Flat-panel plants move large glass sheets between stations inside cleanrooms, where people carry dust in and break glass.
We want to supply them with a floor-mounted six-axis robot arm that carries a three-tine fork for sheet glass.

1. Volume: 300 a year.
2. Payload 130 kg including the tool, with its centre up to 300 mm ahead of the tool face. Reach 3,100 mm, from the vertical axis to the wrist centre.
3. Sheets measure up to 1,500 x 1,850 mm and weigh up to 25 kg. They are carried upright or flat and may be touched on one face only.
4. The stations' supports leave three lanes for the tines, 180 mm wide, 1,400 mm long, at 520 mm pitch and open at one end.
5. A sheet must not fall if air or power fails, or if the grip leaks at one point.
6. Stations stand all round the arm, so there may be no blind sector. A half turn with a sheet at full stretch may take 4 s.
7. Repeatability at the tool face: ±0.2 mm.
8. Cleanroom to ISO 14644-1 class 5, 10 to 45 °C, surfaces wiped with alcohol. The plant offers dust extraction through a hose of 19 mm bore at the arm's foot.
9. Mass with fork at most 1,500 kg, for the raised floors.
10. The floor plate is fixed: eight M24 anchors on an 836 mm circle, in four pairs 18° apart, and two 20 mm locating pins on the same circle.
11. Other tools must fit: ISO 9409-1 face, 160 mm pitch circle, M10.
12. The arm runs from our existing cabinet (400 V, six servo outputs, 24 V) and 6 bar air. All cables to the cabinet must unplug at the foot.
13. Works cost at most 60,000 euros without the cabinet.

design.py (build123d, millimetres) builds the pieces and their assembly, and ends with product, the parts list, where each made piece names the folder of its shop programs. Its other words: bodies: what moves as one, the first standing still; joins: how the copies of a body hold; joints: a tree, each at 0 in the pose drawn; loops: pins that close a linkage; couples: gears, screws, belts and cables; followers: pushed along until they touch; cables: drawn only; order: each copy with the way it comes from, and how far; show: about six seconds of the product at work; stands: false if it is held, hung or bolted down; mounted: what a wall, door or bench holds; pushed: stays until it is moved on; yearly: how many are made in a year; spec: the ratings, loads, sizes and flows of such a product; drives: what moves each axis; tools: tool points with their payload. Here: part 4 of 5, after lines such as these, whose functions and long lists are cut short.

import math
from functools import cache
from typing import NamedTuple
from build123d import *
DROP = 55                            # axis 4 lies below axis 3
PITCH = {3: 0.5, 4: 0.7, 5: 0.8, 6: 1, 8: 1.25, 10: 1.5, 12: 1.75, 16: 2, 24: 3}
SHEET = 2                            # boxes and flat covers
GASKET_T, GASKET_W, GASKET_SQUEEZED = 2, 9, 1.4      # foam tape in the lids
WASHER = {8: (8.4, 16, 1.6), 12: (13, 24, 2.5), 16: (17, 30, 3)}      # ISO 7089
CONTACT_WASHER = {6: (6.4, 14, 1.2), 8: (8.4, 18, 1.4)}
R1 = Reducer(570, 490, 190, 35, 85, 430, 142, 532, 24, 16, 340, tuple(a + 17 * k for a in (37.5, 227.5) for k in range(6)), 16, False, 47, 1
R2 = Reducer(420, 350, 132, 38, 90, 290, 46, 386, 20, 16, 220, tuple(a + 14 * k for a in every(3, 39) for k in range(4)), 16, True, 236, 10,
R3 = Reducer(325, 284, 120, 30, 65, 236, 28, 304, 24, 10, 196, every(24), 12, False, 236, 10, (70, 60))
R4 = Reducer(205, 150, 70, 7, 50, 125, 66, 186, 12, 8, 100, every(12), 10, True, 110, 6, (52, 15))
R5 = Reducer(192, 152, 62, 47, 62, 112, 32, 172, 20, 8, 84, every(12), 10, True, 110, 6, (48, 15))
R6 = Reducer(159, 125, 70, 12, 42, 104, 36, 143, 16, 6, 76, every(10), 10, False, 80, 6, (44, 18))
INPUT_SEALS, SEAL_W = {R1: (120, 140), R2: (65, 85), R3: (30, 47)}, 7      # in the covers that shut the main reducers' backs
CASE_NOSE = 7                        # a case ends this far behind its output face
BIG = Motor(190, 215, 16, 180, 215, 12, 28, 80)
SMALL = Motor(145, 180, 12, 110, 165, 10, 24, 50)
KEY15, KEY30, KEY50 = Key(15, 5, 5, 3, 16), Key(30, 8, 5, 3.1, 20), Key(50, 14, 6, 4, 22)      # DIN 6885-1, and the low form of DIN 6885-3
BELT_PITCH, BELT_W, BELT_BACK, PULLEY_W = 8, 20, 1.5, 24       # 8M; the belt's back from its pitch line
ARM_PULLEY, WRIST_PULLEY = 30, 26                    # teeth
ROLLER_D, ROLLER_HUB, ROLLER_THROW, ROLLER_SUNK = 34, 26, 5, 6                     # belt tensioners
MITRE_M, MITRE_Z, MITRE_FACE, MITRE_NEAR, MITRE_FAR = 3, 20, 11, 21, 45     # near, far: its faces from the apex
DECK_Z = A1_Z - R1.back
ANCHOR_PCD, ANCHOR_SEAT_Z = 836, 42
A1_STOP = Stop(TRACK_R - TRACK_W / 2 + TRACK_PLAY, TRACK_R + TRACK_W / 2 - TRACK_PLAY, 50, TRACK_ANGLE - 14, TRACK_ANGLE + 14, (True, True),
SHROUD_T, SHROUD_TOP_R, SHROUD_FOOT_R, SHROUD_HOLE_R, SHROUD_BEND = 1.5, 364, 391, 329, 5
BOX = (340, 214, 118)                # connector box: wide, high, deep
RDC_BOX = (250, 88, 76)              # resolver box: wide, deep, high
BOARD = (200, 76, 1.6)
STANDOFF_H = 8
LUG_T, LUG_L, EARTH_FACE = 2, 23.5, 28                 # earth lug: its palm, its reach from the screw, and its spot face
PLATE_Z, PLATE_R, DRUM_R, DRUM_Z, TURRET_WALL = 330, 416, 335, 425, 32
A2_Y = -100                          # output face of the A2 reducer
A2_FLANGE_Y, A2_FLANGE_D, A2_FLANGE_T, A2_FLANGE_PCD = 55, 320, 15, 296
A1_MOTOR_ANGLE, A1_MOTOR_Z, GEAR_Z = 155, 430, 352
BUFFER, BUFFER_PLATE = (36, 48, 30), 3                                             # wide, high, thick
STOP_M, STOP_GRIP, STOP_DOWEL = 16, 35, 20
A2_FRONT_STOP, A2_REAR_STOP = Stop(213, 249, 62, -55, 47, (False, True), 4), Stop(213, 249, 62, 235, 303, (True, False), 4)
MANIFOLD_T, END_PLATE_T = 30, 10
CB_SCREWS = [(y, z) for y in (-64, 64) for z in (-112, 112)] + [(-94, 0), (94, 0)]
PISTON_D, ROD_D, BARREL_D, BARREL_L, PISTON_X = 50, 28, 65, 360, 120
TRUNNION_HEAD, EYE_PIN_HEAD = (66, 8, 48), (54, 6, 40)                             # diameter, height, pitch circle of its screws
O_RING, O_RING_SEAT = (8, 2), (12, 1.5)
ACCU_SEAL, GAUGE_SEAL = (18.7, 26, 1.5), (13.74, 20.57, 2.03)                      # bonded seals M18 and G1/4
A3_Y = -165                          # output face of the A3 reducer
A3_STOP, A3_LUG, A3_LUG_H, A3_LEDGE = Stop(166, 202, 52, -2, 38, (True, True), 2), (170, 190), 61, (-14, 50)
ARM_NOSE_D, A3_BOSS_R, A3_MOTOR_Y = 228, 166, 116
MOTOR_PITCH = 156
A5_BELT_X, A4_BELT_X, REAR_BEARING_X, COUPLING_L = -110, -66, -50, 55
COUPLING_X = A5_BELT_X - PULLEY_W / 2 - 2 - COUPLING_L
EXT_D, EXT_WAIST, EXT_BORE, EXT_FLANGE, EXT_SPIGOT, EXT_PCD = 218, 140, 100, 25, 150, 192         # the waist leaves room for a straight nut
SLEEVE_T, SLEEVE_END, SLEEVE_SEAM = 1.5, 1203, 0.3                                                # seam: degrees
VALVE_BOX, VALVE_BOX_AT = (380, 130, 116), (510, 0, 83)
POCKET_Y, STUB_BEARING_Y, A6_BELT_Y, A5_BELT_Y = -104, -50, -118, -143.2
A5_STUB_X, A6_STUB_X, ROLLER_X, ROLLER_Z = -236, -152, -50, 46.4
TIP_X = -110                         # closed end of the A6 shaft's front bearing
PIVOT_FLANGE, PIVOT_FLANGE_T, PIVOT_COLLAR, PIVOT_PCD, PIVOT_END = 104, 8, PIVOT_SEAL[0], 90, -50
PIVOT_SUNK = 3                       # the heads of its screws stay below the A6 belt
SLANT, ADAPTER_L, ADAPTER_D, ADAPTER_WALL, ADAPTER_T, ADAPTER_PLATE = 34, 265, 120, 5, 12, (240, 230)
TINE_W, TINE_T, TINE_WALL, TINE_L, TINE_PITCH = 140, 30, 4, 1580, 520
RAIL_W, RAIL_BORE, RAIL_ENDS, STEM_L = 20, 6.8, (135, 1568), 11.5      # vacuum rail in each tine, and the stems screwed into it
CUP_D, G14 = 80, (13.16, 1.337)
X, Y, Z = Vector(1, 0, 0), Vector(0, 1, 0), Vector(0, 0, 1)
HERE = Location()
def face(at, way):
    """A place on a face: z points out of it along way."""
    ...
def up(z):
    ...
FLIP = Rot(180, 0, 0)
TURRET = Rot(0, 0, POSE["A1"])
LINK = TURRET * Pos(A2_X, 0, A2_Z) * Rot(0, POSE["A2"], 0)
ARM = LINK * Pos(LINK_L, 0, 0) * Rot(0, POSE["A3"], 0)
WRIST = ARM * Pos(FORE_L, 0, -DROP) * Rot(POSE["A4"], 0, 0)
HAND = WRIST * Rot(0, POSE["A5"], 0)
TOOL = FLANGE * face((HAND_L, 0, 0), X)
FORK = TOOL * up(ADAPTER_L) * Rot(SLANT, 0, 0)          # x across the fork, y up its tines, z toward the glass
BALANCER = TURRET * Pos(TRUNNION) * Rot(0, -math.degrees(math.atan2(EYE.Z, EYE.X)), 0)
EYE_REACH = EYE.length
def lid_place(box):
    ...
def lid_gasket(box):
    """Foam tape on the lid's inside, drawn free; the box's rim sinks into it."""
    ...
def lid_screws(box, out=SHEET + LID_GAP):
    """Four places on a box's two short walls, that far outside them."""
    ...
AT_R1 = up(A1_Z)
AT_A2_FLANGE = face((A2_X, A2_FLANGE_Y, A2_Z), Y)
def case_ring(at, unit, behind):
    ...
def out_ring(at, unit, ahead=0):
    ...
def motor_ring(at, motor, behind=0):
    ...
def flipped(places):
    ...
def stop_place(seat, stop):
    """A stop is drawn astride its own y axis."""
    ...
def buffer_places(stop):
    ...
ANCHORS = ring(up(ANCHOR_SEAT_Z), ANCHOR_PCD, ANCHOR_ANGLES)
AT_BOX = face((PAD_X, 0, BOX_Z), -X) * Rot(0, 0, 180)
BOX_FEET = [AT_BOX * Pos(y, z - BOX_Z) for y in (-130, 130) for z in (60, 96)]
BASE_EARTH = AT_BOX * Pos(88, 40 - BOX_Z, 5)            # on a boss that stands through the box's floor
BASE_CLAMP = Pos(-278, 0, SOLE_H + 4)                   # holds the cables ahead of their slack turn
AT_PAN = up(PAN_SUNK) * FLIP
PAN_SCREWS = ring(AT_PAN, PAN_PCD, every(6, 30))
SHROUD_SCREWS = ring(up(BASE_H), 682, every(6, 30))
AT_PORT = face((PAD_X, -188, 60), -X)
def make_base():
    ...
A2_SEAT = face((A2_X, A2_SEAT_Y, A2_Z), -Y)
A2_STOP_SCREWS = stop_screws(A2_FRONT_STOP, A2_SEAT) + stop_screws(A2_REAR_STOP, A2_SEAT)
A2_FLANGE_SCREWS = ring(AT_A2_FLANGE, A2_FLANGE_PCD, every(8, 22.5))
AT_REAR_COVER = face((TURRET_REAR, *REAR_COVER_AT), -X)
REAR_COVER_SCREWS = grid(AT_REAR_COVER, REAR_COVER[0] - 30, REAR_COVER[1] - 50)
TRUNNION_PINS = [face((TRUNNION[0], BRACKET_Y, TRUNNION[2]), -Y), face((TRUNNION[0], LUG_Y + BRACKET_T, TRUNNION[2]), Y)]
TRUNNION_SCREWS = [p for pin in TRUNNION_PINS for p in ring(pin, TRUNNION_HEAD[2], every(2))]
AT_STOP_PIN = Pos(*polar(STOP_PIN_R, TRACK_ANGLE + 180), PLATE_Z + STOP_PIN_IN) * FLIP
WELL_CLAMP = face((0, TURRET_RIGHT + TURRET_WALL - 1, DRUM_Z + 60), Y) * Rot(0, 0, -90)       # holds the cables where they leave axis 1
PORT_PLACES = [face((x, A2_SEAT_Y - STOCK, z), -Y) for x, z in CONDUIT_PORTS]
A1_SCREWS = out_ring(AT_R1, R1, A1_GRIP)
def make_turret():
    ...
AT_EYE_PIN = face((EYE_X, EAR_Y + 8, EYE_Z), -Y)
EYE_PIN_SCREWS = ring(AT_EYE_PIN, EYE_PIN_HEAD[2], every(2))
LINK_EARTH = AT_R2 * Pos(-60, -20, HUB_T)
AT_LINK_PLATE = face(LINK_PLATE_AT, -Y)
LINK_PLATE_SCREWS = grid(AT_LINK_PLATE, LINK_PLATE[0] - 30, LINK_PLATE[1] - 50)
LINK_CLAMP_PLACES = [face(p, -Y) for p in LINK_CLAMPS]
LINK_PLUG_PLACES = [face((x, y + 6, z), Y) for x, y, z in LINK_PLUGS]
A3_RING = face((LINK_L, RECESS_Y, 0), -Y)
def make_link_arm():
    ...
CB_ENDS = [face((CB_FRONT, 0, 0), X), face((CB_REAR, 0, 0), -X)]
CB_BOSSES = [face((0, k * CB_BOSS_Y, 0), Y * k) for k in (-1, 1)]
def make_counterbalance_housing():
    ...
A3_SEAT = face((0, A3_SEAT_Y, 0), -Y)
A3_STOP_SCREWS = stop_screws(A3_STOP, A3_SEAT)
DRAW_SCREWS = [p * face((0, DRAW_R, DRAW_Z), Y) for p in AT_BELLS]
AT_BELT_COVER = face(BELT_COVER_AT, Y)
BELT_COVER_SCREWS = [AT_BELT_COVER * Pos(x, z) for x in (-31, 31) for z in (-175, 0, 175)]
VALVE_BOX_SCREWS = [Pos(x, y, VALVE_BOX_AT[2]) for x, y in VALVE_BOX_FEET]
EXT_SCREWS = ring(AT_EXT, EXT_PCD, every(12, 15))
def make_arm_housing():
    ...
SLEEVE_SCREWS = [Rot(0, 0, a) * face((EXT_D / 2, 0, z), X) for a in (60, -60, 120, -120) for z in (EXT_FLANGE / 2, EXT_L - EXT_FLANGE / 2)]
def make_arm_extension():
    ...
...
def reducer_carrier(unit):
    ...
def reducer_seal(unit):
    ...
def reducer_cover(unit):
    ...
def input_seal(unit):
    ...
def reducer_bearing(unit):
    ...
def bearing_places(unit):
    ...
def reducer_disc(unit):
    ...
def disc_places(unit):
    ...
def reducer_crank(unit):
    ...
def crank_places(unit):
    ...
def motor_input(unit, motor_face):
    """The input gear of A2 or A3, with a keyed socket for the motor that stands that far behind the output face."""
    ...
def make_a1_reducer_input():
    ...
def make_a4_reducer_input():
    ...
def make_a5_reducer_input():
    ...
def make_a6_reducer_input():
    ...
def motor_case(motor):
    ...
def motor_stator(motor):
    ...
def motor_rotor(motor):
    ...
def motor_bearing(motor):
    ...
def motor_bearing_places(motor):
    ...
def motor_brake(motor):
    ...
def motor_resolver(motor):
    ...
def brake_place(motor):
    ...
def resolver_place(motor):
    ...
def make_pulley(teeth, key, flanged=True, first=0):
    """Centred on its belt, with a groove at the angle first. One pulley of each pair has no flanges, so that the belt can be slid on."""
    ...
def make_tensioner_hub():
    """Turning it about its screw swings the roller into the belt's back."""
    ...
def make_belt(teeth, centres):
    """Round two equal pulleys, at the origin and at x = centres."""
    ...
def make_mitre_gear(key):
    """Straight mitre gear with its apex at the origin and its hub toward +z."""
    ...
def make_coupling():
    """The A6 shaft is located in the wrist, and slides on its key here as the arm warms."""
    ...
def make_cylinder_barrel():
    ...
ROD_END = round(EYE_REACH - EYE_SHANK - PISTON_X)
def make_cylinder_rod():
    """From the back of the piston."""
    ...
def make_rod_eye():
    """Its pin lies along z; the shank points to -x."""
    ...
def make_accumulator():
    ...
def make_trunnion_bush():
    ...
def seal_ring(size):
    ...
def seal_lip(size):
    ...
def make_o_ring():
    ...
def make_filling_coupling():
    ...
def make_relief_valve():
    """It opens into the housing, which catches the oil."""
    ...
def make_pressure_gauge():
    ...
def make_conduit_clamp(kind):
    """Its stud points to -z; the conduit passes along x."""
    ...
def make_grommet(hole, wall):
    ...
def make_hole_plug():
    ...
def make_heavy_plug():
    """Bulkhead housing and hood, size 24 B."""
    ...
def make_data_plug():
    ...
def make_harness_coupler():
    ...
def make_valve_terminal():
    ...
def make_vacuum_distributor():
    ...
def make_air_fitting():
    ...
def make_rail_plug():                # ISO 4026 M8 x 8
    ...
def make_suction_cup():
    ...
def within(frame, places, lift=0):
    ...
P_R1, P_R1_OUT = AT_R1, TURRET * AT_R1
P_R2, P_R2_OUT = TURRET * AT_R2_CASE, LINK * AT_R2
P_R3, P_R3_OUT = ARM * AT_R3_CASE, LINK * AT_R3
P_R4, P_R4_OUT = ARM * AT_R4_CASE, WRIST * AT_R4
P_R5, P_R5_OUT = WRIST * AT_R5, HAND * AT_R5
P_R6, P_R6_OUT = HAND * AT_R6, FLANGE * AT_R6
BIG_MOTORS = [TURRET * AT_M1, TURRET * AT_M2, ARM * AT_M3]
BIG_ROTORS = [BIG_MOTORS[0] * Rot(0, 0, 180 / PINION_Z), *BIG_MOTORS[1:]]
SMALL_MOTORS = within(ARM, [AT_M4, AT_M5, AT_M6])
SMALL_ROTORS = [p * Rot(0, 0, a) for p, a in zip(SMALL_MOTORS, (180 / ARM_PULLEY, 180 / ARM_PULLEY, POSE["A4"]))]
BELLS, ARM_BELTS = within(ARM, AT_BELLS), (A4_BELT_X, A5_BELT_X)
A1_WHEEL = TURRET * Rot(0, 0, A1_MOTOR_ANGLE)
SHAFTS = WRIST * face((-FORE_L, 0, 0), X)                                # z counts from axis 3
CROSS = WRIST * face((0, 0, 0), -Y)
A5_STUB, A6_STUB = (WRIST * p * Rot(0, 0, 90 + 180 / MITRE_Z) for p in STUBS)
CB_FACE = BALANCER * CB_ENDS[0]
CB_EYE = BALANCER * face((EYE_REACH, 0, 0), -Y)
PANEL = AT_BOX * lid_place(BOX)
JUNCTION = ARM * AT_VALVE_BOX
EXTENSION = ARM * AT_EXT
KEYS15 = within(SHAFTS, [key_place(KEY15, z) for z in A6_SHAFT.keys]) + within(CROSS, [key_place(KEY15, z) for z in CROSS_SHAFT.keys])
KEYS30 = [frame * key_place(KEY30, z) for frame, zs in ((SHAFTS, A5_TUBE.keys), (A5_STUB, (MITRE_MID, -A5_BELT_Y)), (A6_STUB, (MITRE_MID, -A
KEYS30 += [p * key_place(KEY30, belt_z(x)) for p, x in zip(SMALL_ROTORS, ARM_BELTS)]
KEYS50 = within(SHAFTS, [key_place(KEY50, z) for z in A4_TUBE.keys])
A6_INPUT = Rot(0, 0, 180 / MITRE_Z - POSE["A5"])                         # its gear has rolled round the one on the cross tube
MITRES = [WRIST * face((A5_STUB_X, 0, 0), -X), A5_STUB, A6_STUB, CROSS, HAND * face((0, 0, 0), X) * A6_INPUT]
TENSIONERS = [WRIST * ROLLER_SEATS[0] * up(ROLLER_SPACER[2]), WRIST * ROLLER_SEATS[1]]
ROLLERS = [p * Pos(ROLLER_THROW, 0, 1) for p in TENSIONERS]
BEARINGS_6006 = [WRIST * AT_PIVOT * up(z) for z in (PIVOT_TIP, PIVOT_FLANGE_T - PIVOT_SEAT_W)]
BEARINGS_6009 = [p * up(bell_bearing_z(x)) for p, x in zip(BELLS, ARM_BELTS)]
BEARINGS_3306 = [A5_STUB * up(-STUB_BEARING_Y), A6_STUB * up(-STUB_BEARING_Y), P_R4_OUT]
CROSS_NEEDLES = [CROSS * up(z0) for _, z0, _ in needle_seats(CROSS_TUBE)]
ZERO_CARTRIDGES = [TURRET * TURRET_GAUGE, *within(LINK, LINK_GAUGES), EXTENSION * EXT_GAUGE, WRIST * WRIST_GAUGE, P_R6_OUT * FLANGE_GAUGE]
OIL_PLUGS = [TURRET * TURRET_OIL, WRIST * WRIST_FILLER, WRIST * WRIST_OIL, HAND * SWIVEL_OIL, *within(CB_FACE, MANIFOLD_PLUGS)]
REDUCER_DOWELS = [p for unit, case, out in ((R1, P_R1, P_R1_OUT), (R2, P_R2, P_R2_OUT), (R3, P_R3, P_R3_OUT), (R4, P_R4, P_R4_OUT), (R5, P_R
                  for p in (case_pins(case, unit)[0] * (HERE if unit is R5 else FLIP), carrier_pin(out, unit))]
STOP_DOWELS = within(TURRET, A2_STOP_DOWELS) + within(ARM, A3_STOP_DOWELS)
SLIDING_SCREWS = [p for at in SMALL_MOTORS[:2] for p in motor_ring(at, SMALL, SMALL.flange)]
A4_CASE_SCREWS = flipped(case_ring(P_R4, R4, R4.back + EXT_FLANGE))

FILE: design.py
ACCUMULATOR_PORTS = within(CB_FACE, MANIFOLD_HOLES[4].at)
SHORT_CLAMPS = [LINK * LINK_CLAMP_PLACES[0], *(WRIST * AT_COVER * p * Rot(0, 0, a) for p, a in zip(COVER_CLAMP_PLACES, (0, 70))), JUNCTION * LEAD_CLAMP,
                BASE_CLAMP, TURRET * WELL_CLAMP]
CLAMP_NUTS = [LINK * LINK_CLAMP_PLACES[1] * FLIP, SHORT_CLAMPS[3] * up(-SHEET) * FLIP]
TALL_CLAMPS = [LINK * LINK_CLAMP_PLACES[1] * up(SHEET), LINK * LINK_CLAMP_PLACES[2]]
TINES = within(FORK, TINE_PLACES)
CLINCH_NUTS = flipped(within(AT_BOX, BOX_NUTS.at, -SHEET) + within(AT_RDC_BOX, RDC_NUTS.at, -SHEET) + within(JUNCTION, VALVE_NUTS.at, -SHEET))
GROMMETS = within(JUNCTION, VALVE_BOX_WAYS) + within(AT_BOX, BOX_WAYS)
STOPS = {stop: stop_place(seat, stop) for stop, seat in ((A2_FRONT_STOP, TURRET * A2_SEAT), (A2_REAR_STOP, TURRET * A2_SEAT), (A3_STOP, ARM * A3_SEAT), (A1_STOP, up(DECK_Z)))}
BUFFERS = [at * p for stop, at in STOPS.items() for p in buffer_places(stop)]
EARTH_FACES, EARTH_STUDS = [BASE_EARTH, LINK * LINK_EARTH], [AT_BOX * BOX_STUD, PANEL * PANEL_STUD, JUNCTION * VALVE_STUD]
EARTH_LUGS = within(HERE, EARTH_FACES, CONTACT_WASHER[8][2])
BOND_LUGS = within(HERE, EARTH_STUDS, SHEET + CONTACT_WASHER[STUD_M][2])
BOARD_GROMMET = AT_RDC_BOX * RDC_WAY * up(SHEET)

SCREWS = {  # name: (size, length, body, places of the heads)
    "Anchor screw": (24, ANCHOR_SEAT_Z, "base", ANCHORS),                # drawn down to the floor that it goes into
    "A1 case screw": (16, 90, "base", case_ring(P_R1, R1, R1.front)),
    "Connector box screw": (8, 16, "base", within(HERE, BOX_FEET, SHEET)),
    "Base earth screw": (8, 20, "base", [EARTH_LUGS[0] * up(LUG_T)]),
    "Plug screw": (4, 10, "base", within(PANEL, PANEL_NUTS.at, 5)),
    "Board screw": (3, 6, "base", within(AT_RDC_BOX, STANDOFFS, STANDOFF_H + BOARD[2])),
    "A1 carrier screw": (16, 70, "turret", within(TURRET, A1_SCREWS, WASHER[16][2])),
    "A1 motor screw": (12, 35, "turret", motor_ring(BIG_MOTORS[0], BIG, BIG.flange)),
    "A2 case screw": (16, 80, "turret", case_ring(P_R2, R2, R2.front)),
    "A2 stop screw": (STOP_M, 65, "turret", within(TURRET, A2_STOP_SCREWS, STOP_GRIP)),
    "A1 buffer screw": (8, 16, "trailing stop", within(HERE, BUFFERS[4:], BUFFER_PLATE)),
    "A2 buffer screw": (8, 16, "turret", within(HERE, BUFFERS[:2], BUFFER_PLATE)),
    "A3 buffer screw": (8, 16, "arm", within(HERE, BUFFERS[2:4], BUFFER_PLATE)),
    "Trunnion screw": (6, 20, "turret", within(TURRET, TRUNNION_SCREWS, TRUNNION_HEAD[1])),
    "A2 flange screw": (10, 35, "turret", within(TURRET, A2_FLANGE_SCREWS, A2_FLANGE_T)),
    "A2 motor screw": (12, 30, "turret", motor_ring(BIG_MOTORS[1], BIG, BIG.flange)),
    "A2 carrier screw": (16, 110, "link", flipped(out_ring(P_R2_OUT, R2, -grip(R2)))),
    "A3 carrier screw": (12, 60, "link", out_ring(LINK * A3_RING, R3, WASHER[12][2])),
    "Eye pin screw": (5, 16, "link", within(LINK, EYE_PIN_SCREWS, EYE_PIN_HEAD[1])),
    "Link earth screw": (8, 20, "link", [EARTH_LUGS[1] * up(LUG_T)]),
    "Manifold screw": (10, 50, "balancer", within(CB_FACE, MANIFOLD_HOLES[0].at)),
    "Cylinder screw": (8, 45, "balancer", within(CB_FACE, MANIFOLD_HOLES[1].at)),
    "End plate screw": (10, 30, "balancer", [BALANCER * CB_ENDS[1] * Pos(y, z, END_PLATE_T) for y, z in CB_SCREWS]),
    "A3 case screw": (10, 55, "arm", case_ring(P_R3, R3, R3.front)),
    "A3 stop screw": (STOP_M, 65, "arm", within(ARM, A3_STOP_SCREWS, STOP_GRIP)),
    "A3 motor screw": (12, 40, "arm", motor_ring(BIG_MOTORS[2], BIG, BIG.flange)),
    "Wrist motor screw": (10, 30, "arm", motor_ring(SMALL_MOTORS[2], SMALL, SMALL.flange)),
    "Sliding motor screw": (8, 40, "arm", within(HERE, SLIDING_SCREWS, WASHER[8][2])),
    "Draw screw": (6, 55, "arm", within(ARM, DRAW_SCREWS)),
    "Coupler screw": (5, 16, "arm", within(JUNCTION, COUPLER_SCREWS, 10)),
    "Extension screw": (10, 45, "arm", within(ARM, EXT_SCREWS, EXT_FLANGE)),
    "A4 case screw": (8, 40, "arm", within(HERE, A4_CASE_SCREWS, WASHER[8][2])),
    "Valve box screw": (8, 16, "arm", within(ARM, VALVE_BOX_SCREWS, SHEET)),
    "Valve screw": (5, 16, "arm", within(JUNCTION, VALVE_SCREWS, 10)),
    "A4 carrier screw": (10, 70, "wrist", flipped(out_ring(P_R4_OUT, R4, -grip(R4)))),
    "A5 case screw": (8, 35, "wrist", within(WRIST * AT_CAP, CAP_SCREWS, -CAP_SUNK)),
    "Pivot screw": (5, 16, "wrist", within(WRIST, PIVOT_SCREWS, PIVOT_FLANGE_T - PIVOT_SUNK)),
    "A5 tensioner screw": (8, 55, "wrist", [TENSIONERS[0] * up(PULLEY_W - ROLLER_SUNK)]),
    "A6 tensioner screw": (8, 30, "wrist", [TENSIONERS[1] * up(PULLEY_W - ROLLER_SUNK)]),
    "Wrist cover screw": (6, 25, "wrist", within(WRIST * AT_COVER, COVER_SCREW_PLACES)),
    "A5 carrier screw": (10, 60, "hand", flipped(out_ring(P_R5_OUT, R5, -grip(R5)))),
    "A6 case screw": (6, 45, "hand", case_ring(P_R6, R6, R6.front)),
    "A6 carrier screw": (10, 35, "flange", out_ring(P_R6_OUT, R6, FLANGE_L - FLANGE_BORE_H - FLANGE_SUNK)),
    "Tool screw": (10, 30, "flange", within(TOOL, TOOL_SCREWS, ADAPTER_T)),
    "Beam screw": (12, 30, "flange", flipped(within(FORK, ADAPTER_SCREWS, -ADAPTER_T))),
    "Tine screw": (8, 20, "flange", [t * p for t in TINES for p in TINE_SCREWS]),
    "Distributor screw": (5, 20, "flange", within(FORK, DISTRIBUTOR_SCREWS, 10))}
BUTTONS = {
    "Shroud screw": (6, 12, "base", within(HERE, SHROUD_SCREWS, SHROUD_T)),
    "Pan screw": (6, 12, "base", within(HERE, PAN_SCREWS, SHEET)),
    "Resolver box screw": (5, 8, "base", within(AT_RDC_BOX, RDC_FEET, SHEET)),
    "Panel screw": (5, 8, "base", within(AT_BOX, lid_screws(BOX))),
    "Resolver lid screw": (5, 8, "base", within(AT_RDC_BOX, lid_screws(RDC_BOX))),
    "Turret cover screw": (6, 12, "turret", within(TURRET, REAR_COVER_SCREWS, SHEET)),
    "Link plate screw": (5, 12, "link", within(LINK, LINK_PLATE_SCREWS, SHEET)),
    "Belt cover screw": (5, 12, "arm", within(ARM, BELT_COVER_SCREWS, SHEET)),
    "Sleeve screw": (5, 10, "arm", within(EXTENSION, SLEEVE_SCREWS, SLEEVE_T)),
    "Valve lid screw": (5, 8, "arm", within(JUNCTION, lid_screws(VALVE_BOX)))}


def screws(name):
    m, length, _, places = SCREWS.get(name) or BUTTONS[name]
    screw = make_cap_screw(m, length) if name in SCREWS else make_button_screw(m, length)
    return [place * screw for place in places]


if __name__ == "__main__":
    assembly = Compound(children=[
        HERE * make_base(),  # Base-1
        HERE * make_base_shroud(),  # Base shroud-1
        AT_PAN * make_base_pan(),  # Base pan-1
        STOPS[A1_STOP] * make_a1_trailing_stop(),  # A1 trailing stop-1
        AT_PORT * make_extraction_port(),  # Extraction port-1
        AT_BOX * make_connector_box(),  # Connector box-1
        PANEL * make_connector_panel(),  # Connector panel-1
        PANEL * lid_gasket(BOX),  # Panel gasket-1
        *[PANEL * p * make_heavy_plug() for p in HEAVY_PLUGS],  # Heavy plug
        PANEL * DATA_PLUG * make_data_plug(),  # Data plug-1
        AT_RDC_BOX * make_resolver_box(),  # Resolver box-1
        AT_RDC_BOX * lid_place(RDC_BOX) * make_resolver_box_lid(),  # Resolver box lid-1
        AT_RDC_BOX * lid_place(RDC_BOX) * lid_gasket(RDC_BOX),  # Resolver box gasket-1
        AT_RDC_BOX * AT_BOARD * make_resolver_board(),  # Resolver board-1
        *[AT_RDC_BOX * p * sleeve(3, STANDOFF_D, STANDOFF_H) for p in STANDOFFS],  # Standoff
        P_R1 * reducer_case(R1),  # A1 reducer case-1
        P_R1 * up(-CASE_NOSE - SEAL_W) * reducer_seal(R1),  # A1 seal-1
        P_R1 * up(-R1.length) * reducer_cover(R1),  # A1 reducer cover-1
        P_R1 * up(-R1.length) * input_seal(R1),  # A1 input seal-1
        P_R1_OUT * reducer_carrier(R1),  # A1 reducer carrier-1
        *[P_R1 * p * reducer_bearing(R1) for p in bearing_places(R1)],  # A1 main bearing
        *[P_R1_OUT * p * reducer_disc(R1) for p in disc_places(R1)],  # A1 cycloid disc
        *[P_R1_OUT * p * reducer_crank(R1) for p in crank_places(R1)],  # A1 crankshaft
        P_R2 * reducer_case(R2),  # A2 reducer case-1
        P_R2 * up(-CASE_NOSE - SEAL_W) * reducer_seal(R2),  # A2 seal-1
        P_R2 * up(-R2.length) * reducer_cover(R2),  # A2 reducer cover-1
        P_R2 * up(-R2.length) * input_seal(R2),  # A2 input seal-1
        P_R2_OUT * reducer_carrier(R2),  # A2 reducer carrier-1
        *[P_R2 * p * reducer_bearing(R2) for p in bearing_places(R2)],  # A2 main bearing
        *[P_R2_OUT * p * reducer_disc(R2) for p in disc_places(R2)],  # A2 cycloid disc
        *[P_R2_OUT * p * reducer_crank(R2) for p in crank_places(R2)],  # A2 crankshaft
        P_R3 * reducer_case(R3),  # A3 reducer case-1
        P_R3 * up(-CASE_NOSE - SEAL_W) * reducer_seal(R3),  # A3 seal-1
        P_R3 * up(-R3.length) * reducer_cover(R3),  # A3 reducer cover-1
        P_R3 * up(-R3.length) * input_seal(R3),  # A3 input seal-1
        P_R3_OUT * reducer_carrier(R3),  # A3 reducer carrier-1
        *[P_R3 * p * reducer_bearing(R3) for p in bearing_places(R3)],  # A3 main bearing
        *[P_R3_OUT * p * reducer_disc(R3) for p in disc_places(R3)],  # A3 cycloid disc
        *[P_R3_OUT * p * reducer_crank(R3) for p in crank_places(R3)],  # A3 crankshaft
        P_R4 * reducer_case(R4),  # A4 reducer case-1
        P_R4 * up(-CASE_NOSE - SEAL_W) * reducer_seal(R4),  # A4 seal-1
        P_R4_OUT * reducer_carrier(R4),  # A4 reducer carrier-1
        P_R5 * reducer_case(R5),  # A5 reducer case-1
        P_R5 * up(-CASE_NOSE - SEAL_W) * reducer_seal(R5),  # A5 seal-1
        P_R5_OUT * reducer_carrier(R5),  # A5 reducer carrier-1
        P_R6 * reducer_case(R6),  # A6 reducer case-1
        P_R6 * up(-CASE_NOSE - SEAL_W) * reducer_seal(R6),  # A6 seal-1
        P_R6_OUT * reducer_carrier(R6),  # A6 reducer carrier-1
        *[p * half_sunk(R1.dowel) * make_dowel(R1.dowel) for p in REDUCER_DOWELS[:6]],  # Main dowel
        *[p * half_sunk(R4.dowel) * make_dowel(R4.dowel) for p in REDUCER_DOWELS[6:]],  # Wrist dowel
        A1_WHEEL * AT_R1 * make_a1_reducer_input(),  # A1 reducer input-1
        BIG_ROTORS[1] * up(A2_FLANGE_Y + A2_FLANGE_T - A2_Y) * motor_input(R2, A2_FLANGE_Y + A2_FLANGE_T - A2_Y),  # A2 reducer input-1
        P_R3 * motor_input(R3, A3_MOTOR_Y - A3_Y),  # A3 reducer input-1
        P_R4_OUT * make_a4_reducer_input(),  # A4 reducer input-1
        P_R5 * make_a5_reducer_input(),  # A5 reducer input-1
        P_R6 * A6_INPUT * make_a6_reducer_input(),  # A6 reducer input-1
        *[p * motor_case(BIG) for p in BIG_MOTORS],  # Main motor case
        *[p * motor_stator(BIG) for p in BIG_MOTORS],  # Main motor stator
        *[p * motor_rotor(BIG) for p in BIG_ROTORS],  # Main motor rotor
        *[p * q * motor_bearing(BIG) for p in BIG_MOTORS for q in motor_bearing_places(BIG)],  # Main motor bearing
        *[p * brake_place(BIG) * motor_brake(BIG) for p in BIG_MOTORS],  # Main motor brake
        *[p * resolver_place(BIG) * motor_resolver(BIG) for p in BIG_MOTORS],  # Main motor resolver
        *[p * motor_case(SMALL) for p in SMALL_MOTORS],  # Wrist motor case
        *[p * motor_stator(SMALL) for p in SMALL_MOTORS],  # Wrist motor stator
        *[p * motor_rotor(SMALL) for p in SMALL_ROTORS],  # Wrist motor rotor
        *[p * q * motor_bearing(SMALL) for p in SMALL_MOTORS for q in motor_bearing_places(SMALL)],  # Wrist motor bearing
        *[p * brake_place(SMALL) * motor_brake(SMALL) for p in SMALL_MOTORS],  # Wrist motor brake
        *[p * resolver_place(SMALL) * motor_resolver(SMALL) for p in SMALL_MOTORS],  # Wrist motor resolver
        TURRET * make_turret(),  # Turret-1
        TURRET * AT_STOP_PIN * make_a1_stop_pin(),  # A1 stop pin-1
        *[TURRET * p * sleeve(*WASHER[16]) for p in A1_SCREWS],  # Turret washer
        TURRET * AT_REAR_COVER * make_turret_cover(),  # Turret cover-1
        TURRET * up(DRUM_Z) * make_cable_tube(),  # Cable tube-1
        A1_WHEEL * up(GEAR_Z) * make_a1_centre_gear(),  # A1 centre gear-1
        BIG_ROTORS[0] * up(BIG.shaft_l - PINION_W) * make_a1_pinion(),  # A1 pinion-1
        TURRET * AT_A2_FLANGE * make_a2_motor_flange(),  # A2 motor flange-1
        STOPS[A2_FRONT_STOP] * make_a2_front_stop(),  # A2 front stop-1
        STOPS[A2_REAR_STOP] * make_a2_rear_stop(),  # A2 rear stop-1
        *[p * half_sunk(STOP_DOWEL) * make_dowel(STOP_DOWEL) for p in STOP_DOWELS],  # Stop dowel
        *[p * make_buffer_plate() for p in BUFFERS],  # Buffer plate
        *[p * make_buffer_rubber() for p in BUFFERS],  # Buffer rubber
        *[p * make_earth_lug(8) for p in EARTH_LUGS],  # Earth lug
        *[p * sleeve(*CONTACT_WASHER[8]) for p in EARTH_FACES],  # Earth washer
        *[p * make_earth_stud() for p in EARTH_STUDS],  # Earth stud
        *[p * up(SHEET) * sleeve(*CONTACT_WASHER[STUD_M]) for p in EARTH_STUDS],  # Bond washer
        *[p * make_earth_lug(STUD_M) for p in BOND_LUGS],  # Bond lug
        *[p * up(LUG_T) * make_nut(STUD_M) for p in BOND_LUGS],  # Bond nut
        *[TURRET * p * make_grommet(56, 20) for p in PORT_PLACES],  # Turret grommet
        *[TURRET * p * make_trunnion_pin() for p in TRUNNION_PINS],  # Trunnion pin
        BALANCER * make_counterbalance_housing(),  # Counterbalance housing-1
        CB_FACE * make_counterbalance_manifold(),  # Counterbalance manifold-1
        BALANCER * CB_ENDS[1] * make_counterbalance_end_plate(),  # Counterbalance end plate-1
        *[BALANCER * p * make_trunnion_bush() for p in CB_BOSSES],  # Trunnion bush
        CB_FACE * make_cylinder_barrel(),  # Cylinder barrel-1
        BALANCER * face((PISTON_X, 0, 0), X) * make_cylinder_rod(),  # Cylinder rod-1
        CB_EYE * make_rod_eye(),  # Rod eye-1
        *[p * up(ACCU_SEAL[2]) * make_accumulator() for p in ACCUMULATOR_PORTS],  # Accumulator
        *[p * seal_ring(ACCU_SEAL) for p in ACCUMULATOR_PORTS],  # Accumulator seal ring
        *[p * seal_lip(ACCU_SEAL) for p in ACCUMULATOR_PORTS],  # Accumulator seal lip
        CB_FACE * AT_GAUGE * up(GAUGE_SEAL[2]) * make_pressure_gauge(),  # Pressure gauge-1
        CB_FACE * AT_GAUGE * seal_ring(GAUGE_SEAL),  # Gauge seal ring-1
        CB_FACE * AT_GAUGE * seal_lip(GAUGE_SEAL),  # Gauge seal lip-1
        CB_FACE * AT_FILLER * make_filling_coupling(),  # Filling coupling-1
        CB_FACE * AT_RELIEF * make_relief_valve(),  # Relief valve-1
        *[CB_FACE * p * up(-O_RING_SEAT[1] / 2) * make_o_ring() for p in MANIFOLD_HOLES[5].at],  # Port O-ring
        LINK * make_link_arm(),  # Link arm-1
        *[p * sleeve(*WASHER[12]) for p in out_ring(LINK * A3_RING, R3)],  # Carrier washer
        LINK * AT_EYE_PIN * make_eye_pin(),  # Eye pin-1
        LINK * AT_LINK_PLATE * make_link_plate(),  # Link plate-1
        *[p * make_nut(10) for p in CLAMP_NUTS],  # Clamp nut
        *[LINK * p * make_hole_plug() for p in LINK_PLUG_PLACES],  # Hole plug
        *[p * make_conduit_clamp("short") for p in SHORT_CLAMPS],  # Short conduit clamp
        *[p * make_conduit_clamp("tall") for p in TALL_CLAMPS],  # Tall conduit clamp
        ARM * make_arm_housing(),  # Arm housing-1
        STOPS[A3_STOP] * make_a3_stop(),  # A3 stop-1
        ARM * AT_BELT_COVER * make_belt_cover(),  # Belt cover-1
        EXTENSION * make_arm_extension(),  # Arm extension-1
        *[p * sleeve(*WASHER[8]) for p in A4_CASE_SCREWS],  # Extension washer
        *[EXTENSION * Rot(0, 0, a) * make_sleeve_half() for a in (0, 180)],  # Sleeve half
        JUNCTION * make_valve_box(),  # Valve box-1
        JUNCTION * lid_place(VALVE_BOX) * make_valve_box_lid(),  # Valve box lid-1
        JUNCTION * lid_place(VALVE_BOX) * lid_gasket(VALVE_BOX),  # Valve box gasket-1
        JUNCTION * AT_COUPLER * make_harness_coupler(),  # Harness coupler-1
        JUNCTION * AT_VALVES * make_valve_terminal(),  # Valve terminal-1
        *[p * make_grommet(GROMMET_HOLE, 6) for p in GROMMETS],  # Conduit grommet
        BOARD_GROMMET * make_grommet(RDC_WAY_D, 6),  # Board grommet-1
        *[p * make_clinch_nut(5) for p in CLINCH_NUTS],  # Clinch nut
        *[p * make_clinch_nut(4) for p in flipped(within(PANEL, PANEL_NUTS.at, -SHEET))],  # Panel nut
        *[JUNCTION * p * make_grommet(LEAD_HOLE, 6) for p in LEAD_WAYS],  # Lead grommet
        SHAFTS * make_a4_tube(),  # A4 tube-1
        SHAFTS * make_a5_tube(),  # A5 tube-1
        SHAFTS * make_a6_shaft(),  # A6 shaft-1
        SHAFTS * up(COUPLING_X) * make_coupling(),  # Coupling-1
        SHAFTS * up(A4_TUBE.start) * needle_bearing("RNA4905"),  # A5 tube rear bearing-1
        *[SHAFTS * up(z) * needle_bearing("HK3020") for z in STEADIES],  # A5 tube steady bearing
        *[SHAFTS * up(z) * needle_bearing("HK1516") for z in STEADIES],  # A6 shaft steady bearing
        SHAFTS * up(A5_TUBE.end) * FLIP * needle_bearing("NK15/16"),  # A6 gear bearing-1

        SHAFTS * up(THRUST_X) * needle_bearing("AXK1528"),  # A6 thrust bearing-1
        WRIST * face((TIP_X, 0, 0), X) * make_tip_bearing(),  # A6 tip bearing-1
        BELLS[0] * make_a4_bearing_bell(),  # A4 bearing bell-1
        BELLS[1] * make_a5_bearing_bell(),  # A5 bearing bell-1
        SMALL_ROTORS[0] * make_a4_pulley_shaft(),  # A4 pulley shaft-1
        SMALL_ROTORS[1] * make_a5_pulley_shaft(),  # A5 pulley shaft-1
        *[p * bearing_ring("6009", False) for p in BEARINGS_6009],  # Bell bearing inner
        *[p * bearing_ring("6009", True) for p in BEARINGS_6009],  # Bell bearing outer
        *[p * sleeve(*WASHER[8]) for p in SLIDING_SCREWS],  # Motor washer
        SHAFTS * up(REAR_BEARING_X) * bearing_ring("6910", False),  # Rear bearing inner-1
        SHAFTS * up(REAR_BEARING_X) * bearing_ring("6910", True),  # Rear bearing outer-1
        SHAFTS * up(A4_BELT_X) * make_pulley(ARM_PULLEY, KEY50),  # A4 tube pulley-1
        SHAFTS * up(A5_BELT_X) * make_pulley(ARM_PULLEY, KEY30),  # A5 tube pulley-1
        SMALL_ROTORS[0] * up(belt_z(A4_BELT_X)) * make_pulley(ARM_PULLEY, KEY30, flanged=False),  # A4 motor pulley-1
        SMALL_ROTORS[1] * up(belt_z(A5_BELT_X)) * make_pulley(ARM_PULLEY, KEY30, flanged=False),  # A5 motor pulley-1
        *[ARM * face((x, 0, -DROP), X) * Rot(0, 0, a) * make_belt(ARM_PULLEY, MOTOR_PITCH) for x, a in zip(ARM_BELTS, (-90, 90))],  # Arm belt
        WRIST * make_wrist_body(),  # Wrist body-1
        WRIST * AT_COVER * make_wrist_cover(),  # Wrist cover-1
        WRIST * AT_CAP * make_wrist_cap(),  # Wrist cap-1
        WRIST * AT_PIVOT * make_pivot_pin(),  # Pivot pin-1
        A5_STUB * make_a5_stub_shaft(),  # A5 stub shaft-1
        A6_STUB * make_a6_stub_shaft(),  # A6 stub shaft-1
        CROSS * make_a5_cross_shaft(),  # A5 cross shaft-1
        CROSS * make_a6_cross_tube(),  # A6 cross tube-1
        *[p * make_mitre_gear(KEY30) for p in MITRES],  # Mitre gear
        WRIST * face((A6_STUB_X, 0, 0), -X) * make_mitre_gear(KEY15),  # A6 shaft mitre gear-1
        *[p * make_pulley(WRIST_PULLEY, KEY30, flanged=False, first=-180 / MITRE_Z) for p in (A5_STUB * up(-A5_BELT_Y), A6_STUB * up(-A6_BELT_Y))],  # Stub pulley
        *[p * up(MITRE_FAR) * make_stub_spacer() for p in (A5_STUB, A6_STUB)],  # Stub spacer
        CROSS * up(MITRE_FAR) * make_cross_spacer(),  # Cross spacer-1
        P_R4_OUT * up(STUB_BEARING_W) * make_tube_spacer(),  # Tube spacer-1
        WRIST * ROLLER_SEATS[0] * make_tensioner_spacer(),  # Tensioner spacer-1
        *[p * make_tensioner_hub() for p in TENSIONERS],  # Tensioner hub
        *[p * sleeve(ROLLER_HUB + 0.05, ROLLER_D, PULLEY_W - 2) for p in ROLLERS],  # Tensioner roller
        CROSS * up(-A6_BELT_Y) * make_pulley(WRIST_PULLEY, KEY30, first=90),  # A6 cross pulley-1
        CROSS * up(-A5_BELT_Y) * make_pulley(WRIST_PULLEY, KEY15),  # A5 cross pulley-1
        CROSS * Pos(A5_STUB_X, 0, -A5_BELT_Y) * make_belt(WRIST_PULLEY, -A5_STUB_X),  # A5 wrist belt-1
        CROSS * Pos(A6_STUB_X, 0, -A6_BELT_Y) * make_belt(WRIST_PULLEY, -A6_STUB_X),  # A6 wrist belt-1
        *[p * make_key(KEY15) for p in KEYS15],  # Shaft key
        *[p * make_key(KEY30) for p in KEYS30],  # Flat key
        *[p * make_key(KEY50) for p in KEYS50],  # Wide key
        *[p * bearing_ring("6006", False) for p in BEARINGS_6006],  # Tube bearing inner
        *[p * bearing_ring("6006", True) for p in BEARINGS_6006],  # Tube bearing outer
        *[p * bearing_ring("3306", False) for p in BEARINGS_3306],  # Stub bearing inner
        *[p * bearing_ring("3306", True) for p in BEARINGS_3306],  # Stub bearing outer
        *[p * up(STUB_BEARING_W) * make_circlip() for p in BEARINGS_3306[:2]],  # Circlip
        *[p * needle_bearing("HK1516") for p in CROSS_NEEDLES],  # Cross shaft bearing
        HAND * AT_PIVOT_SEAL * make_pivot_seal(),  # Pivot seal-1
        *[WRIST * p * make_a5_buffer() for p in A5_PADS],  # A5 buffer
        HAND * AT_SWIVEL_BEARING * bearing_ring("6013", False),  # Pivot bearing inner-1
        HAND * AT_SWIVEL_BEARING * bearing_ring("6013", True),  # Pivot bearing outer-1
        HAND * make_swivel_housing(),  # Swivel housing-1
        P_R6_OUT * make_tool_flange(),  # Tool flange-1
        *[p * make_zero_cartridge() for p in ZERO_CARTRIDGES],  # Zero cartridge
        *[p * make_screw_plug() for p in OIL_PLUGS],  # Oil plug
        TOOL * TOOL_DOWEL * up(-2) * half_sunk(10) * make_dowel(10),  # Tool dowel-1
        *[FORK * p * half_sunk(10) * make_dowel(10) for p in BEAM_DOWELS],  # Beam dowel
        TOOL * make_adapter_flange(),  # Adapter flange-1
        TOOL * make_adapter_tube(),  # Adapter tube-1
        FORK * up(-ADAPTER_T) * make_adapter_plate(),  # Adapter plate-1
        FORK * make_fork_beam(),  # Fork beam-1
        *[t * make_tine() for t in TINES],  # Tine
        *[t * make_vacuum_rail() for t in TINES],  # Vacuum rail
        *[t * p * make_rail_plug() for t in TINES for p in RAIL_PLUGS],  # Rail plug
        *[t * face((0, TINE_L, 0), Y) * make_tine_cap() for t in TINES],  # Tine cap
        *[t * p * make_suction_cup() for t in TINES for p in CUP_PLACES],  # Suction cup
        *[t * TINE_INLET * make_air_fitting() for t in TINES],  # Air fitting
        FORK * AT_DISTRIBUTOR * make_vacuum_distributor(),  # Vacuum distributor-1
        *[screw for screw in screws("Anchor screw")],  # Anchor screw
        *[screw for screw in screws("A1 case screw")],  # A1 case screw
        *[screw for screw in screws("Connector box screw")],  # Connector box screw
        *[screw for screw in screws("Base earth screw")],  # Base earth screw
        *[screw for screw in screws("Plug screw")],  # Plug screw
        *[screw for screw in screws("Board screw")],  # Board screw
        *[screw for screw in screws("A1 carrier screw")],  # A1 carrier screw
        *[screw for screw in screws("A1 motor screw")],  # A1 motor screw
        *[screw for screw in screws("A2 case screw")],  # A2 case screw
        *[screw for screw in screws("A2 stop screw")],  # A2 stop screw
        *[screw for screw in screws("Trunnion screw")],  # Trunnion screw
        *[screw for screw in screws("A2 flange screw")],  # A2 flange screw
        *[screw for screw in screws("A2 motor screw")],  # A2 motor screw
        *[screw for screw in screws("A2 carrier screw")],  # A2 carrier screw
        *[screw for screw in screws("A3 carrier screw")],  # A3 carrier screw
        *[screw for screw in screws("Eye pin screw")],  # Eye pin screw
        *[screw for screw in screws("Link earth screw")],  # Link earth screw
        *[screw for screw in screws("Manifold screw")],  # Manifold screw
        *[screw for screw in screws("Cylinder screw")],  # Cylinder screw
        *[screw for screw in screws("End plate screw")],  # End plate screw
        *[screw for screw in screws("A3 case screw")],  # A3 case screw
        *[screw for screw in screws("A3 stop screw")],  # A3 stop screw
        *[screw for screw in screws("A3 motor screw")],  # A3 motor screw
        *[screw for screw in screws("Wrist motor screw")],  # Wrist motor screw
        *[screw for screw in screws("Extension screw")],  # Extension screw
        *[screw for screw in screws("A4 case screw")],  # A4 case screw
        *[screw for screw in screws("Valve box screw")],  # Valve box screw
        *[screw for screw in screws("Valve screw")],  # Valve screw
        *[screw for screw in screws("A4 carrier screw")],  # A4 carrier screw
        *[screw for screw in screws("A5 case screw")],  # A5 case screw
        *[screw for screw in screws("Pivot screw")],  # Pivot screw
        *[screw for screw in screws("A5 tensioner screw")],  # A5 tensioner screw
        *[screw for screw in screws("A6 tensioner screw")],  # A6 tensioner screw
        *[screw for screw in screws("Wrist cover screw")],  # Wrist cover screw
        *[screw for screw in screws("A5 carrier screw")],  # A5 carrier screw
        *[screw for screw in screws("A6 case screw")],  # A6 case screw
        *[screw for screw in screws("A6 carrier screw")],  # A6 carrier screw
        *[screw for screw in screws("Tool screw")],  # Tool screw
        *[screw for screw in screws("Beam screw")],  # Beam screw
        *[screw for screw in screws("Tine screw")],  # Tine screw
        *[screw for screw in screws("Distributor screw")],  # Distributor screw
        *[screw for screw in screws("Shroud screw")],  # Shroud screw
        *[screw for screw in screws("Resolver box screw")],  # Resolver box screw
        *[screw for screw in screws("Panel screw")],  # Panel screw
        *[screw for screw in screws("Resolver lid screw")],  # Resolver lid screw
        *[screw for screw in screws("Turret cover screw")],  # Turret cover screw
        *[screw for screw in screws("Link plate screw")],  # Link plate screw
        *[screw for screw in screws("Belt cover screw")],  # Belt cover screw
        *[screw for screw in screws("Sleeve screw")],  # Sleeve screw
        *[screw for screw in screws("Valve lid screw")],  # Valve lid screw
        *[screw for screw in screws("Pan screw")],  # Pan screw
        *[screw for screw in screws("A1 buffer screw")],  # A1 buffer screw
        *[screw for screw in screws("A2 buffer screw")],  # A2 buffer screw
        *[screw for screw in screws("A3 buffer screw")],  # A3 buffer screw
        *[screw for screw in screws("Sliding motor screw")],  # Sliding motor screw
        *[screw for screw in screws("Draw screw")],  # Draw screw
        *[screw for screw in screws("Coupler screw")],  # Coupler screw
    ])


# ================================================================ product
def xyz(v):
    return [round(c, 3) for c in v]


def spot(frame, *at):
    return xyz((frame * Pos(*at)).position if at else frame.position)


def way(frame, *toward):
    return [round(c, 6) for c in ((frame * Pos(*(toward or (0, 0, 1)))).position - frame.position).normalized()]


def nos(name, *numbers):
    return [f"{name}-{n}" for n in numbers]


def each(name, count=None):
    return nos(name, *range(1, (count or len((SCREWS.get(name) or BUTTONS[name])[3])) + 1))


def one(*names):
    return [f"{name}-1" for name in names]


def thread(male, d, pitch, start, end):
    return {"male": male, "d": d, "pitch": pitch, "from": xyz(start), "to": xyz(end)}


def stud(d, pitch, length):
    return [thread(True, d, pitch, (0, 0, 0), (0, 0, -length))]


def taps(places, m, depth):
    return [thread(False, m, PITCH[m], p.position, (p * up(-depth)).position) for p in places]


def made(name, material, finish, **more):
    return {name: {"folder": name.lower().replace(" ", "_"), "material": material, "finish": finish, **more}}


def bought(name, what, material, finish, grams=None, **more):
    return {name: {"bought": what, "material": material, "finish": finish, **({"grams": grams} if grams else {}), **more}}


WHITE, BLACK, STAINLESS, STEEL = "#f2f2f4 paint", "#18181a paint", "stainless steel 304", "steel"
CAST, BAR, GEAR_STEEL, SHAFT_STEEL, HARD = "aluminium A356", "aluminium 6061-T6", "case-hardening steel 16MnCr5", "alloy steel 42CrMo4", "bearing steel 100Cr6"
pieces = {}
# The wrist cover and cap, the belt cover, the pan, the counterbalance's two ends and its cylinder's flange, and the corners of the boxes are closed with sealant, which is not drawn; no IP number is claimed
for name in ("Base", "Turret", "Link arm", "Arm housing", "Arm extension", "Wrist body", "Swivel housing", "Wrist cover"):
    pieces |= made(name, CAST, WHITE)
for name in ("Base shroud", "Base pan", "Sleeve half", "Link plate", "Valve box", "Valve box lid", "Tool flange", "Adapter flange", "Adapter tube", "Adapter plate"):
    pieces |= made(name, STAINLESS, "stainless steel")
for name in ("Connector box", "Connector panel", "Resolver box", "Resolver box lid", "Turret cover"):
    pieces |= made(name, "steel DC01", BLACK)
for name in ("A5 tube", "A6 shaft", "A5 cross shaft"):
    pieces |= made(name, HARD, STEEL)
for name in ("A4 tube", "A6 cross tube", "A5 stub shaft", "A6 stub shaft", "Pivot pin", "Stub spacer", "Cross spacer", "Tube spacer", "Tensioner spacer",
             "A4 pulley shaft", "A5 pulley shaft", "A1 trailing stop", "A1 stop pin"):
    pieces |= made(name, SHAFT_STEEL, STEEL)
for name in ("A2 front stop", "A2 rear stop", "A3 stop", "Counterbalance manifold", "Counterbalance end plate", "Fork beam"):
    pieces |= made(name, BAR, BLACK)
pieces |= (made("Counterbalance housing", CAST, BLACK) | made("Tine", "aluminium 6063-T6", BLACK) | made("Tine cap", "rubber EPDM", "black rubber")
           | made("A1 pinion", GEAR_STEEL, STEEL) | made("A1 centre gear", GEAR_STEEL, STEEL) | made("Cable tube", "acetal (POM)", "black plastic")
           | made("A2 motor flange", BAR, "aluminium") | made("Wrist cap", BAR, WHITE) | made("Belt cover", "aluminium 5052-H32", WHITE)
           | made("A4 bearing bell", BAR, BLACK) | made("A5 bearing bell", BAR, BLACK) | made("Vacuum rail", "aluminium 6063-T6", "aluminium")
           | made("Trunnion pin", SHAFT_STEEL, "blackened steel") | made("Eye pin", SHAFT_STEEL, "blackened steel")
           | made("Zero cartridge", "stainless steel 303", "stainless steel", threads=stud(12, 1.75, 10))      # its gauge pin is a service tool and not captive
           | made("Extraction port", "stainless steel 303", "stainless steel", threads=stud(16, 1.5, 12))
           | made("Resolver board", "FR4", "green plastic"))

A6_RATED = 600                       # N m: a little less than its motor gives, so the reducer rates the drive

# The main reducers come greased, with a seal at output and input. The wrist's gear rooms are greased through their plugs,
# and shut by sealed bearings and the pivot seal
REDUCERS = {  # unit, name, grams of case, carrier and input, and of a main bearing, a disc and a crankshaft
    1: (R1, "hollow cycloidal reducer size 500, 47:1, 4900 N m", (52000, 66000, 8500, 3600, 11000, 3300)),
    2: (R2, "cycloidal reducer size 700, 236:1, 7000 N m", (42000, 41000, 1100, 2200, 4200, 1400)),
    3: (R3, "cycloidal reducer size 500, 236:1, 4900 N m", (20500, 24500, 1300, 1200, 2600, 730)),
    4: (R4, "hollow cycloidal reducer size 80, 110:1, 840 N m", (7300, 4600, 450)),
    5: (R5, "cycloidal reducer size 80, 110:1, 840 N m", (4200, 4000, 250)),
    6: (R6, f"cycloidal reducer size 60, 80:1, {A6_RATED} N m", (3500, 3900, 1000))}
for n, (unit, what, grams) in REDUCERS.items():
    for part, g in zip(("reducer case", "reducer carrier", "reducer input", "main bearing", "cycloid disc", "crankshaft"), grams):
        pieces |= bought(f"A{n} {part}", what, HARD, STEEL, g)
    pieces |= bought(f"A{n} seal", what, "rubber FKM", "brown rubber")
    if unit in MAIN_REDUCERS:
        pieces |= bought(f"A{n} reducer cover", what, "steel C45", STEEL) | bought(f"A{n} input seal", what, "rubber FKM", "brown rubber")
    if not unit.through:
        pieces[f"A{n} reducer carrier"]["threads"] = taps(out_ring(HERE, unit), unit.out_m, 2 * unit.out_m)
pieces["A4 reducer case"]["threads"] = taps(flipped(case_ring(HERE, R4, R4.back)), R4.case_m, 20)
pieces["A3 reducer case"]["finish"] = WHITE

MOTOR_PARTS = {"case": ("aluminium 6061-T6", BLACK), "stator": ("electrical steel M270-35A", "copper"), "rotor": ("steel C45", STEEL),
               "bearing": (HARD, STEEL), "brake": ("steel C45", "zinc steel"), "resolver": ("electrical steel M270-35A", "copper")}
for size, what, grams in (("Main", "AC servomotor 5 kW 400 V, 24 N m, 4000 rpm at most, with 24 V 60 N m brake and resolver", (6500, 9000, 5200, 230, 2400, 440)),
                          ("Wrist", "AC servomotor 2.5 kW 400 V, 9.5 N m, 4000 rpm at most, with 24 V 20 N m brake and resolver", (2700, 3600, 2200, 160, 950, 230))):
    for (part, (material, finish)), g in zip(MOTOR_PARTS.items(), grams):
        pieces |= bought(f"{size} motor {part}", what, material, finish, g)

for name, (m, length, *_) in SCREWS.items():                             # class 80, all set with thread-locker
    pieces[name] = {"bought": f"ISO4762 M{m}x{length}", "material": STAINLESS, "finish": "stainless steel"}
for name, (m, length, *_) in BUTTONS.items():
    pieces[name] = {"bought": f"ISO7380 M{m}x{length}", "material": STAINLESS, "finish": "stainless steel"}
# Class 10.9 where stainless screws would let a reducer slip. At 70 % of yield and a friction of 0.15 these rings hold
# A2 20.4, A3 19.6 and 20.8, A4 3.4 and 4.0, A5 2.9, A6 2.2 and 2.3 kN m: 1.3 times the brake's torque or more.
for name in ("A2 carrier", "A3 carrier", "A3 case", "A4 carrier", "A4 case", "A5 carrier", "A6 carrier", "A6 case"):
    pieces[f"{name} screw"] |= {"material": "bolt steel 23MnB4, class 10.9", "finish": "zinc steel"}
pieces["Anchor screw"] |= {"bought": "M24 socket head floor anchor, as far as it stands above the floor", "threads": stud(24, 3, ANCHOR_SEAT_Z)}
# Both rings of these bearings are pressed, so those that run fast have more than the normal clearance.
for name, what in (("Rear", "sealed deep groove ball bearing 6910-2RS C3, 50 x 72 x 12"), ("Tube", "sealed deep groove ball bearing 6006-2RS C4, 30 x 55 x 13"),
                   ("Pivot", "sealed deep groove ball bearing 6013-2RS, 65 x 100 x 18"), ("Bell", "sealed deep groove ball bearing 6009-2RS C3, 45 x 75 x 16"),
                   ("Stub", "sealed double-row angular contact ball bearing 3306-2RS C3, 30 x 72 x 30.2")):
    pieces |= bought(f"{name} bearing inner", what, HARD, STEEL) | bought(f"{name} bearing outer", what, HARD, STEEL)
for name, what in (("A5 tube rear", "sealed needle bearing RNA4905-2RS, 30 x 42 x 17"), ("A5 tube steady", "sealed drawn cup needle bearing HK3020-2RS in a spring steel tolerance ring, 30 x 38 x 20 fitted"),
                   ("A6 shaft steady", "sealed drawn cup needle bearing HK1516-2RS, 15 x 21 x 16"), ("Cross shaft", "sealed drawn cup needle bearing HK1516-2RS, 15 x 21 x 16"),
                   ("A6 gear", "needle bearing NK15/16, 15 x 23 x 16"), ("A6 tip", "closed-end drawn cup needle bearing BK1516, 15 x 21 x 16"),
                   ("A6 thrust", "needle thrust bearing AXK1528 with two washers, 15 x 28 x 4")):
    pieces |= bought(f"{name} bearing", what, HARD, STEEL)
for name, teeth, key, flanges in (("A4 tube", ARM_PULLEY, KEY50, 2), ("A5 tube", ARM_PULLEY, KEY30, 2), ("A4 motor", ARM_PULLEY, KEY30, "no"), ("A5 motor", ARM_PULLEY, KEY30, "no"),
                                  ("Stub", WRIST_PULLEY, KEY30, "no"), ("A6 cross", WRIST_PULLEY, KEY30, 2), ("A5 cross", WRIST_PULLEY, KEY15, 2)):
    pieces |= bought(f"{name} pulley", f"timing pulley 8M, {teeth} teeth, 20 mm belt, {flanges} flanges, bore {key.shaft}, keyway {key.wide}", "steel C45", "blackened steel")
# The motors' peak torque pulls 600 N in the arm's belts and 700 N in the wrist's; a high-power 8M belt of this width is allowed about 1200 N.
for name, teeth, centres in (("Arm belt", ARM_PULLEY, MOTOR_PITCH), ("A5 wrist belt", WRIST_PULLEY, -A5_STUB_X), ("A6 wrist belt", WRIST_PULLEY, -A6_STUB_X)):
    pieces |= bought(name, f"high-power timing belt round-tooth 8 mm, 20 wide, endless, {teeth * BELT_PITCH + 2 * centres} long", "rubber", "black rubber", flexible=True)
for name, box in (("Panel", BOX), ("Resolver box", RDC_BOX), ("Valve box", VALVE_BOX)):
    pieces |= bought(f"{name} gasket", f"self-adhesive closed-cell EPDM foam tape {GASKET_W} x {GASKET_T}, {2 * (box[0] + box[1])} long", "foam", "black rubber")
for name, what in (("Accumulator", "bonded seal M18, 18.7 x 26 x 1.5, nitrile, 400 bar"), ("Gauge", "bonded seal G 1/4, 13.74 x 20.57 x 2.03, nitrile, 400 bar")):
    pieces |= bought(f"{name} seal ring", what, "zinc steel", "zinc steel") | bought(f"{name} seal lip", what, "rubber NBR", "black rubber")
CYLINDER = "pulling hydraulic cylinder 50/28 x 270, head flange, breather, 350 bar"
BUFFER_BLOCK = "stop buffer 36 x 48 x 30, polyurethane 95 Shore A on a steel plate"
TENSIONER = f"eccentric belt tensioner, roller {ROLLER_D} x 22 on needles, throw {ROLLER_THROW}"
pieces |= (
    bought("Mitre gear", "mitre gear module 3, 20 teeth, case-hardened, bore 30, keyway 8", GEAR_STEEL, STEEL)
    | bought("A6 shaft mitre gear", "mitre gear module 3, 20 teeth, case-hardened, bore 15, keyway 5", GEAR_STEEL, STEEL)
    | bought("Coupling", "rigid shaft coupling 24 / 15, keyways", "steel C45", "blackened steel")
    | bought("Shaft key", "parallel key DIN 6885 A 5 x 5 x 16", "steel C45", STEEL) | bought("Flat key", "low parallel key DIN 6885-3 A 8 x 5 x 20", "steel C45", STEEL)
    | bought("Wide key", "low parallel key DIN 6885-3 A 14 x 6 x 22", "steel C45", STEEL)
    | bought("Pivot seal", "rotary shaft seal DIN 3760 A 75 x 100 x 10, FKM", "rubber FKM", "brown rubber")
    | bought("Trunnion bush", "flanged composite bush 25 x 28 x 21.5, flange 35", "mild steel strip with sintered bronze and PTFE lining", "tin-plated steel", 24)
    | bought("Port O-ring", "ORING 8x2", "rubber NBR, 90 Shore A", "black rubber")
    | bought("Buffer plate", BUFFER_BLOCK, "zinc steel", "zinc steel") | bought("Buffer rubber", BUFFER_BLOCK, "polyurethane rubber", "black rubber")
    | bought("A5 buffer", "stop pad 40 x 16, polyurethane 90 Shore A", "polyurethane rubber", "black rubber")
    | bought("Tensioner hub", TENSIONER, "steel C45", "zinc steel", 60) | bought("Tensioner roller", TENSIONER, HARD, STEEL, 70)
    | bought("Earth lug", "bare ring terminal 16 mm2, M8", "copper, tinned", "tin", 4.5) | bought("Bond lug", "bare ring terminal 16 mm2, M6", "copper, tinned", "tin", 4.5)
    | bought("Earth washer", "serrated contact washer M8", STAINLESS, "stainless steel") | bought("Bond washer", "serrated contact washer M6", STAINLESS, "stainless steel")
    | bought("Harness coupler", "modular plug and socket, keyed, with locking lever: four motor inserts 690 V 40 A with brake pins, four screened resolver inserts, earth", "aluminium A380", "#3a3a3c paint", 520)
    | bought("Filling coupling", "hydraulic test and filling coupling M16 x 2 with check valve and cap, G1/4 with captive seal, 630 bar", STAINLESS, "stainless steel", 75, threads=stud(*G14, 11))
    | bought("Relief valve", "direct-acting oil relief valve, set and sealed at 320 bar, 30 l/min, G1/4 with captive seal, open outlet", "steel C45", "zinc steel", 150, threads=stud(*G14, 11))
    | bought("Circlip", "bore circlip DIN 472 72 x 2.5", "spring steel", "blackened steel", flexible=True)
    | bought("Cylinder barrel", CYLINDER, "steel C45", BLACK, 4600, threads=taps([Pos(y, z) for y, z in CYLINDER_SCREWS], 8, 18))
    | bought("Cylinder rod", CYLINDER, "steel C45", "chrome", 2400, threads=[thread(True, 20, 1.5, (0, 0, ROD_END), (0, 0, ROD_END + 20))])
    | bought("Rod eye", "hydraulic rod end, spherical plain bearing 25, locking thread M20 x 1.5", "steel C45", "blackened steel", 600,
             threads=[thread(False, 20, 1.5, (PISTON_X + ROD_END - EYE_REACH, 0, 0), (PISTON_X + ROD_END + 22 - EYE_REACH, 0, 0))])
    | bought("Accumulator", "nitrogen accumulator 0.95 l, 350 bar, M18 x 1.5, gas valve at the far end", "steel C45", BLACK, 3700, threads=stud(18, 1.5, 12))
    | bought("Pressure gauge", "pressure gauge 40, 0 to 400 bar, back entry G1/4", STAINLESS, BLACK, 110, threads=stud(*G14, 11))
    | bought("Oil plug", "screw plug M16x1.5 with captive nitrile seal, 400 bar, stainless, hexagon socket 8", STAINLESS, "stainless steel", 22, threads=stud(16, 1.5, 12))
    | bought("Short conduit clamp", "conduit clamp NW 36 on a 44 mm post, M10", "PA6-GF30", "black plastic", 110, threads=stud(10, 1.5, 12))
    | bought("Tall conduit clamp", "conduit clamp NW 36 on an 80 mm post, M10", "PA6-GF30", "black plastic", 140, threads=stud(10, 1.5, 12))
    | bought("Turret grommet", "rubber conduit bush for a 56 hole", "rubber EPDM", "black rubber") | bought("Conduit grommet", "rubber conduit bush for a 54 hole", "rubber EPDM", "black rubber")
    | bought("Lead grommet", "rubber cable bush for a 40 hole", "rubber EPDM", "black rubber") | bought("Hole plug", "rubber hole plug 32", "rubber EPDM", "black rubber")
    | bought("Board grommet", "rubber cable bush for a 32 hole", "rubber EPDM", "black rubber")
    | bought("Clinch nut", "CLINCH M5", "stainless steel 420", "stainless steel") | bought("Panel nut", "CLINCH M4", "stainless steel 420", "stainless steel")
    | bought("Heavy plug", "heavy-duty connector size 24 B with hood and cable gland, keyed, 690 V 40 A", "aluminium A380", "#3a3a3c paint", 900)
    | bought("Data plug", "circular connector VG 95234 shell 20, 17 pins, flange socket with plug, 60 V 7 A", "zinc", "nickel", 160)
    | bought("Valve terminal", "valve terminal with bus node and exhaust filter: three normally open vacuum ejectors, each with non-return valve, blow-off valve and vacuum switch, 24 V 4 W", BAR, "aluminium", 1100)
    | bought("Vacuum distributor", "hose coupling block, three separate ways", BAR, "black anodised aluminium", 330)
    | bought("Air fitting", "push-in fitting G1/4 with sealant-coated thread, for 8 mm hose", "brass C360", "nickel", 18, threads=stud(*G14, STEM_L))
    | bought("Suction cup", "mark-free glass suction cup, 80 across, with flow valve, on a sealant-coated G1/4 stem", "rubber NBR", "black rubber", 55, threads=stud(*G14, STEM_L))
    | {"Standoff": {"bought": "STANDOFF M3x8"}, "Clamp nut": {"bought": "ISO4032 M10"}, "Tool dowel": {"bought": "ISO2338 10x24"}, "Beam dowel": {"bought": "ISO2338 10x24"},
       "Main dowel": {"bought": "ISO2338 10x24"}, "Wrist dowel": {"bought": "ISO2338 6x16"}, "Stop dowel": {"bought": "ISO2338 20x60"}, "Rail plug": {"bought": "ISO4026 M8x8"},
       "Carrier washer": {"bought": "ISO7089 M12"}, "Motor washer": {"bought": "ISO7089 M8"}, "Earth stud": {"bought": "STUD M6x16"}, "Bond nut": {"bought": "ISO4032 M6"},
       "Turret washer": {"bought": "ISO7089 M16", "material": STAINLESS, "finish": "stainless steel"}, "Extension washer": {"bought": "ISO7089 M8"}})


def motor_parts(size, n):
    """What stands still in a motor."""
    return [f"{size} motor {part}-{n}" for part in ("case", "stator", "brake", "resolver")] + nos(f"{size} motor bearing", 2 * n - 1, 2 * n)


def motor(size, n):
    return motor_parts(size, n) + [f"{size} motor rotor-{n}"]
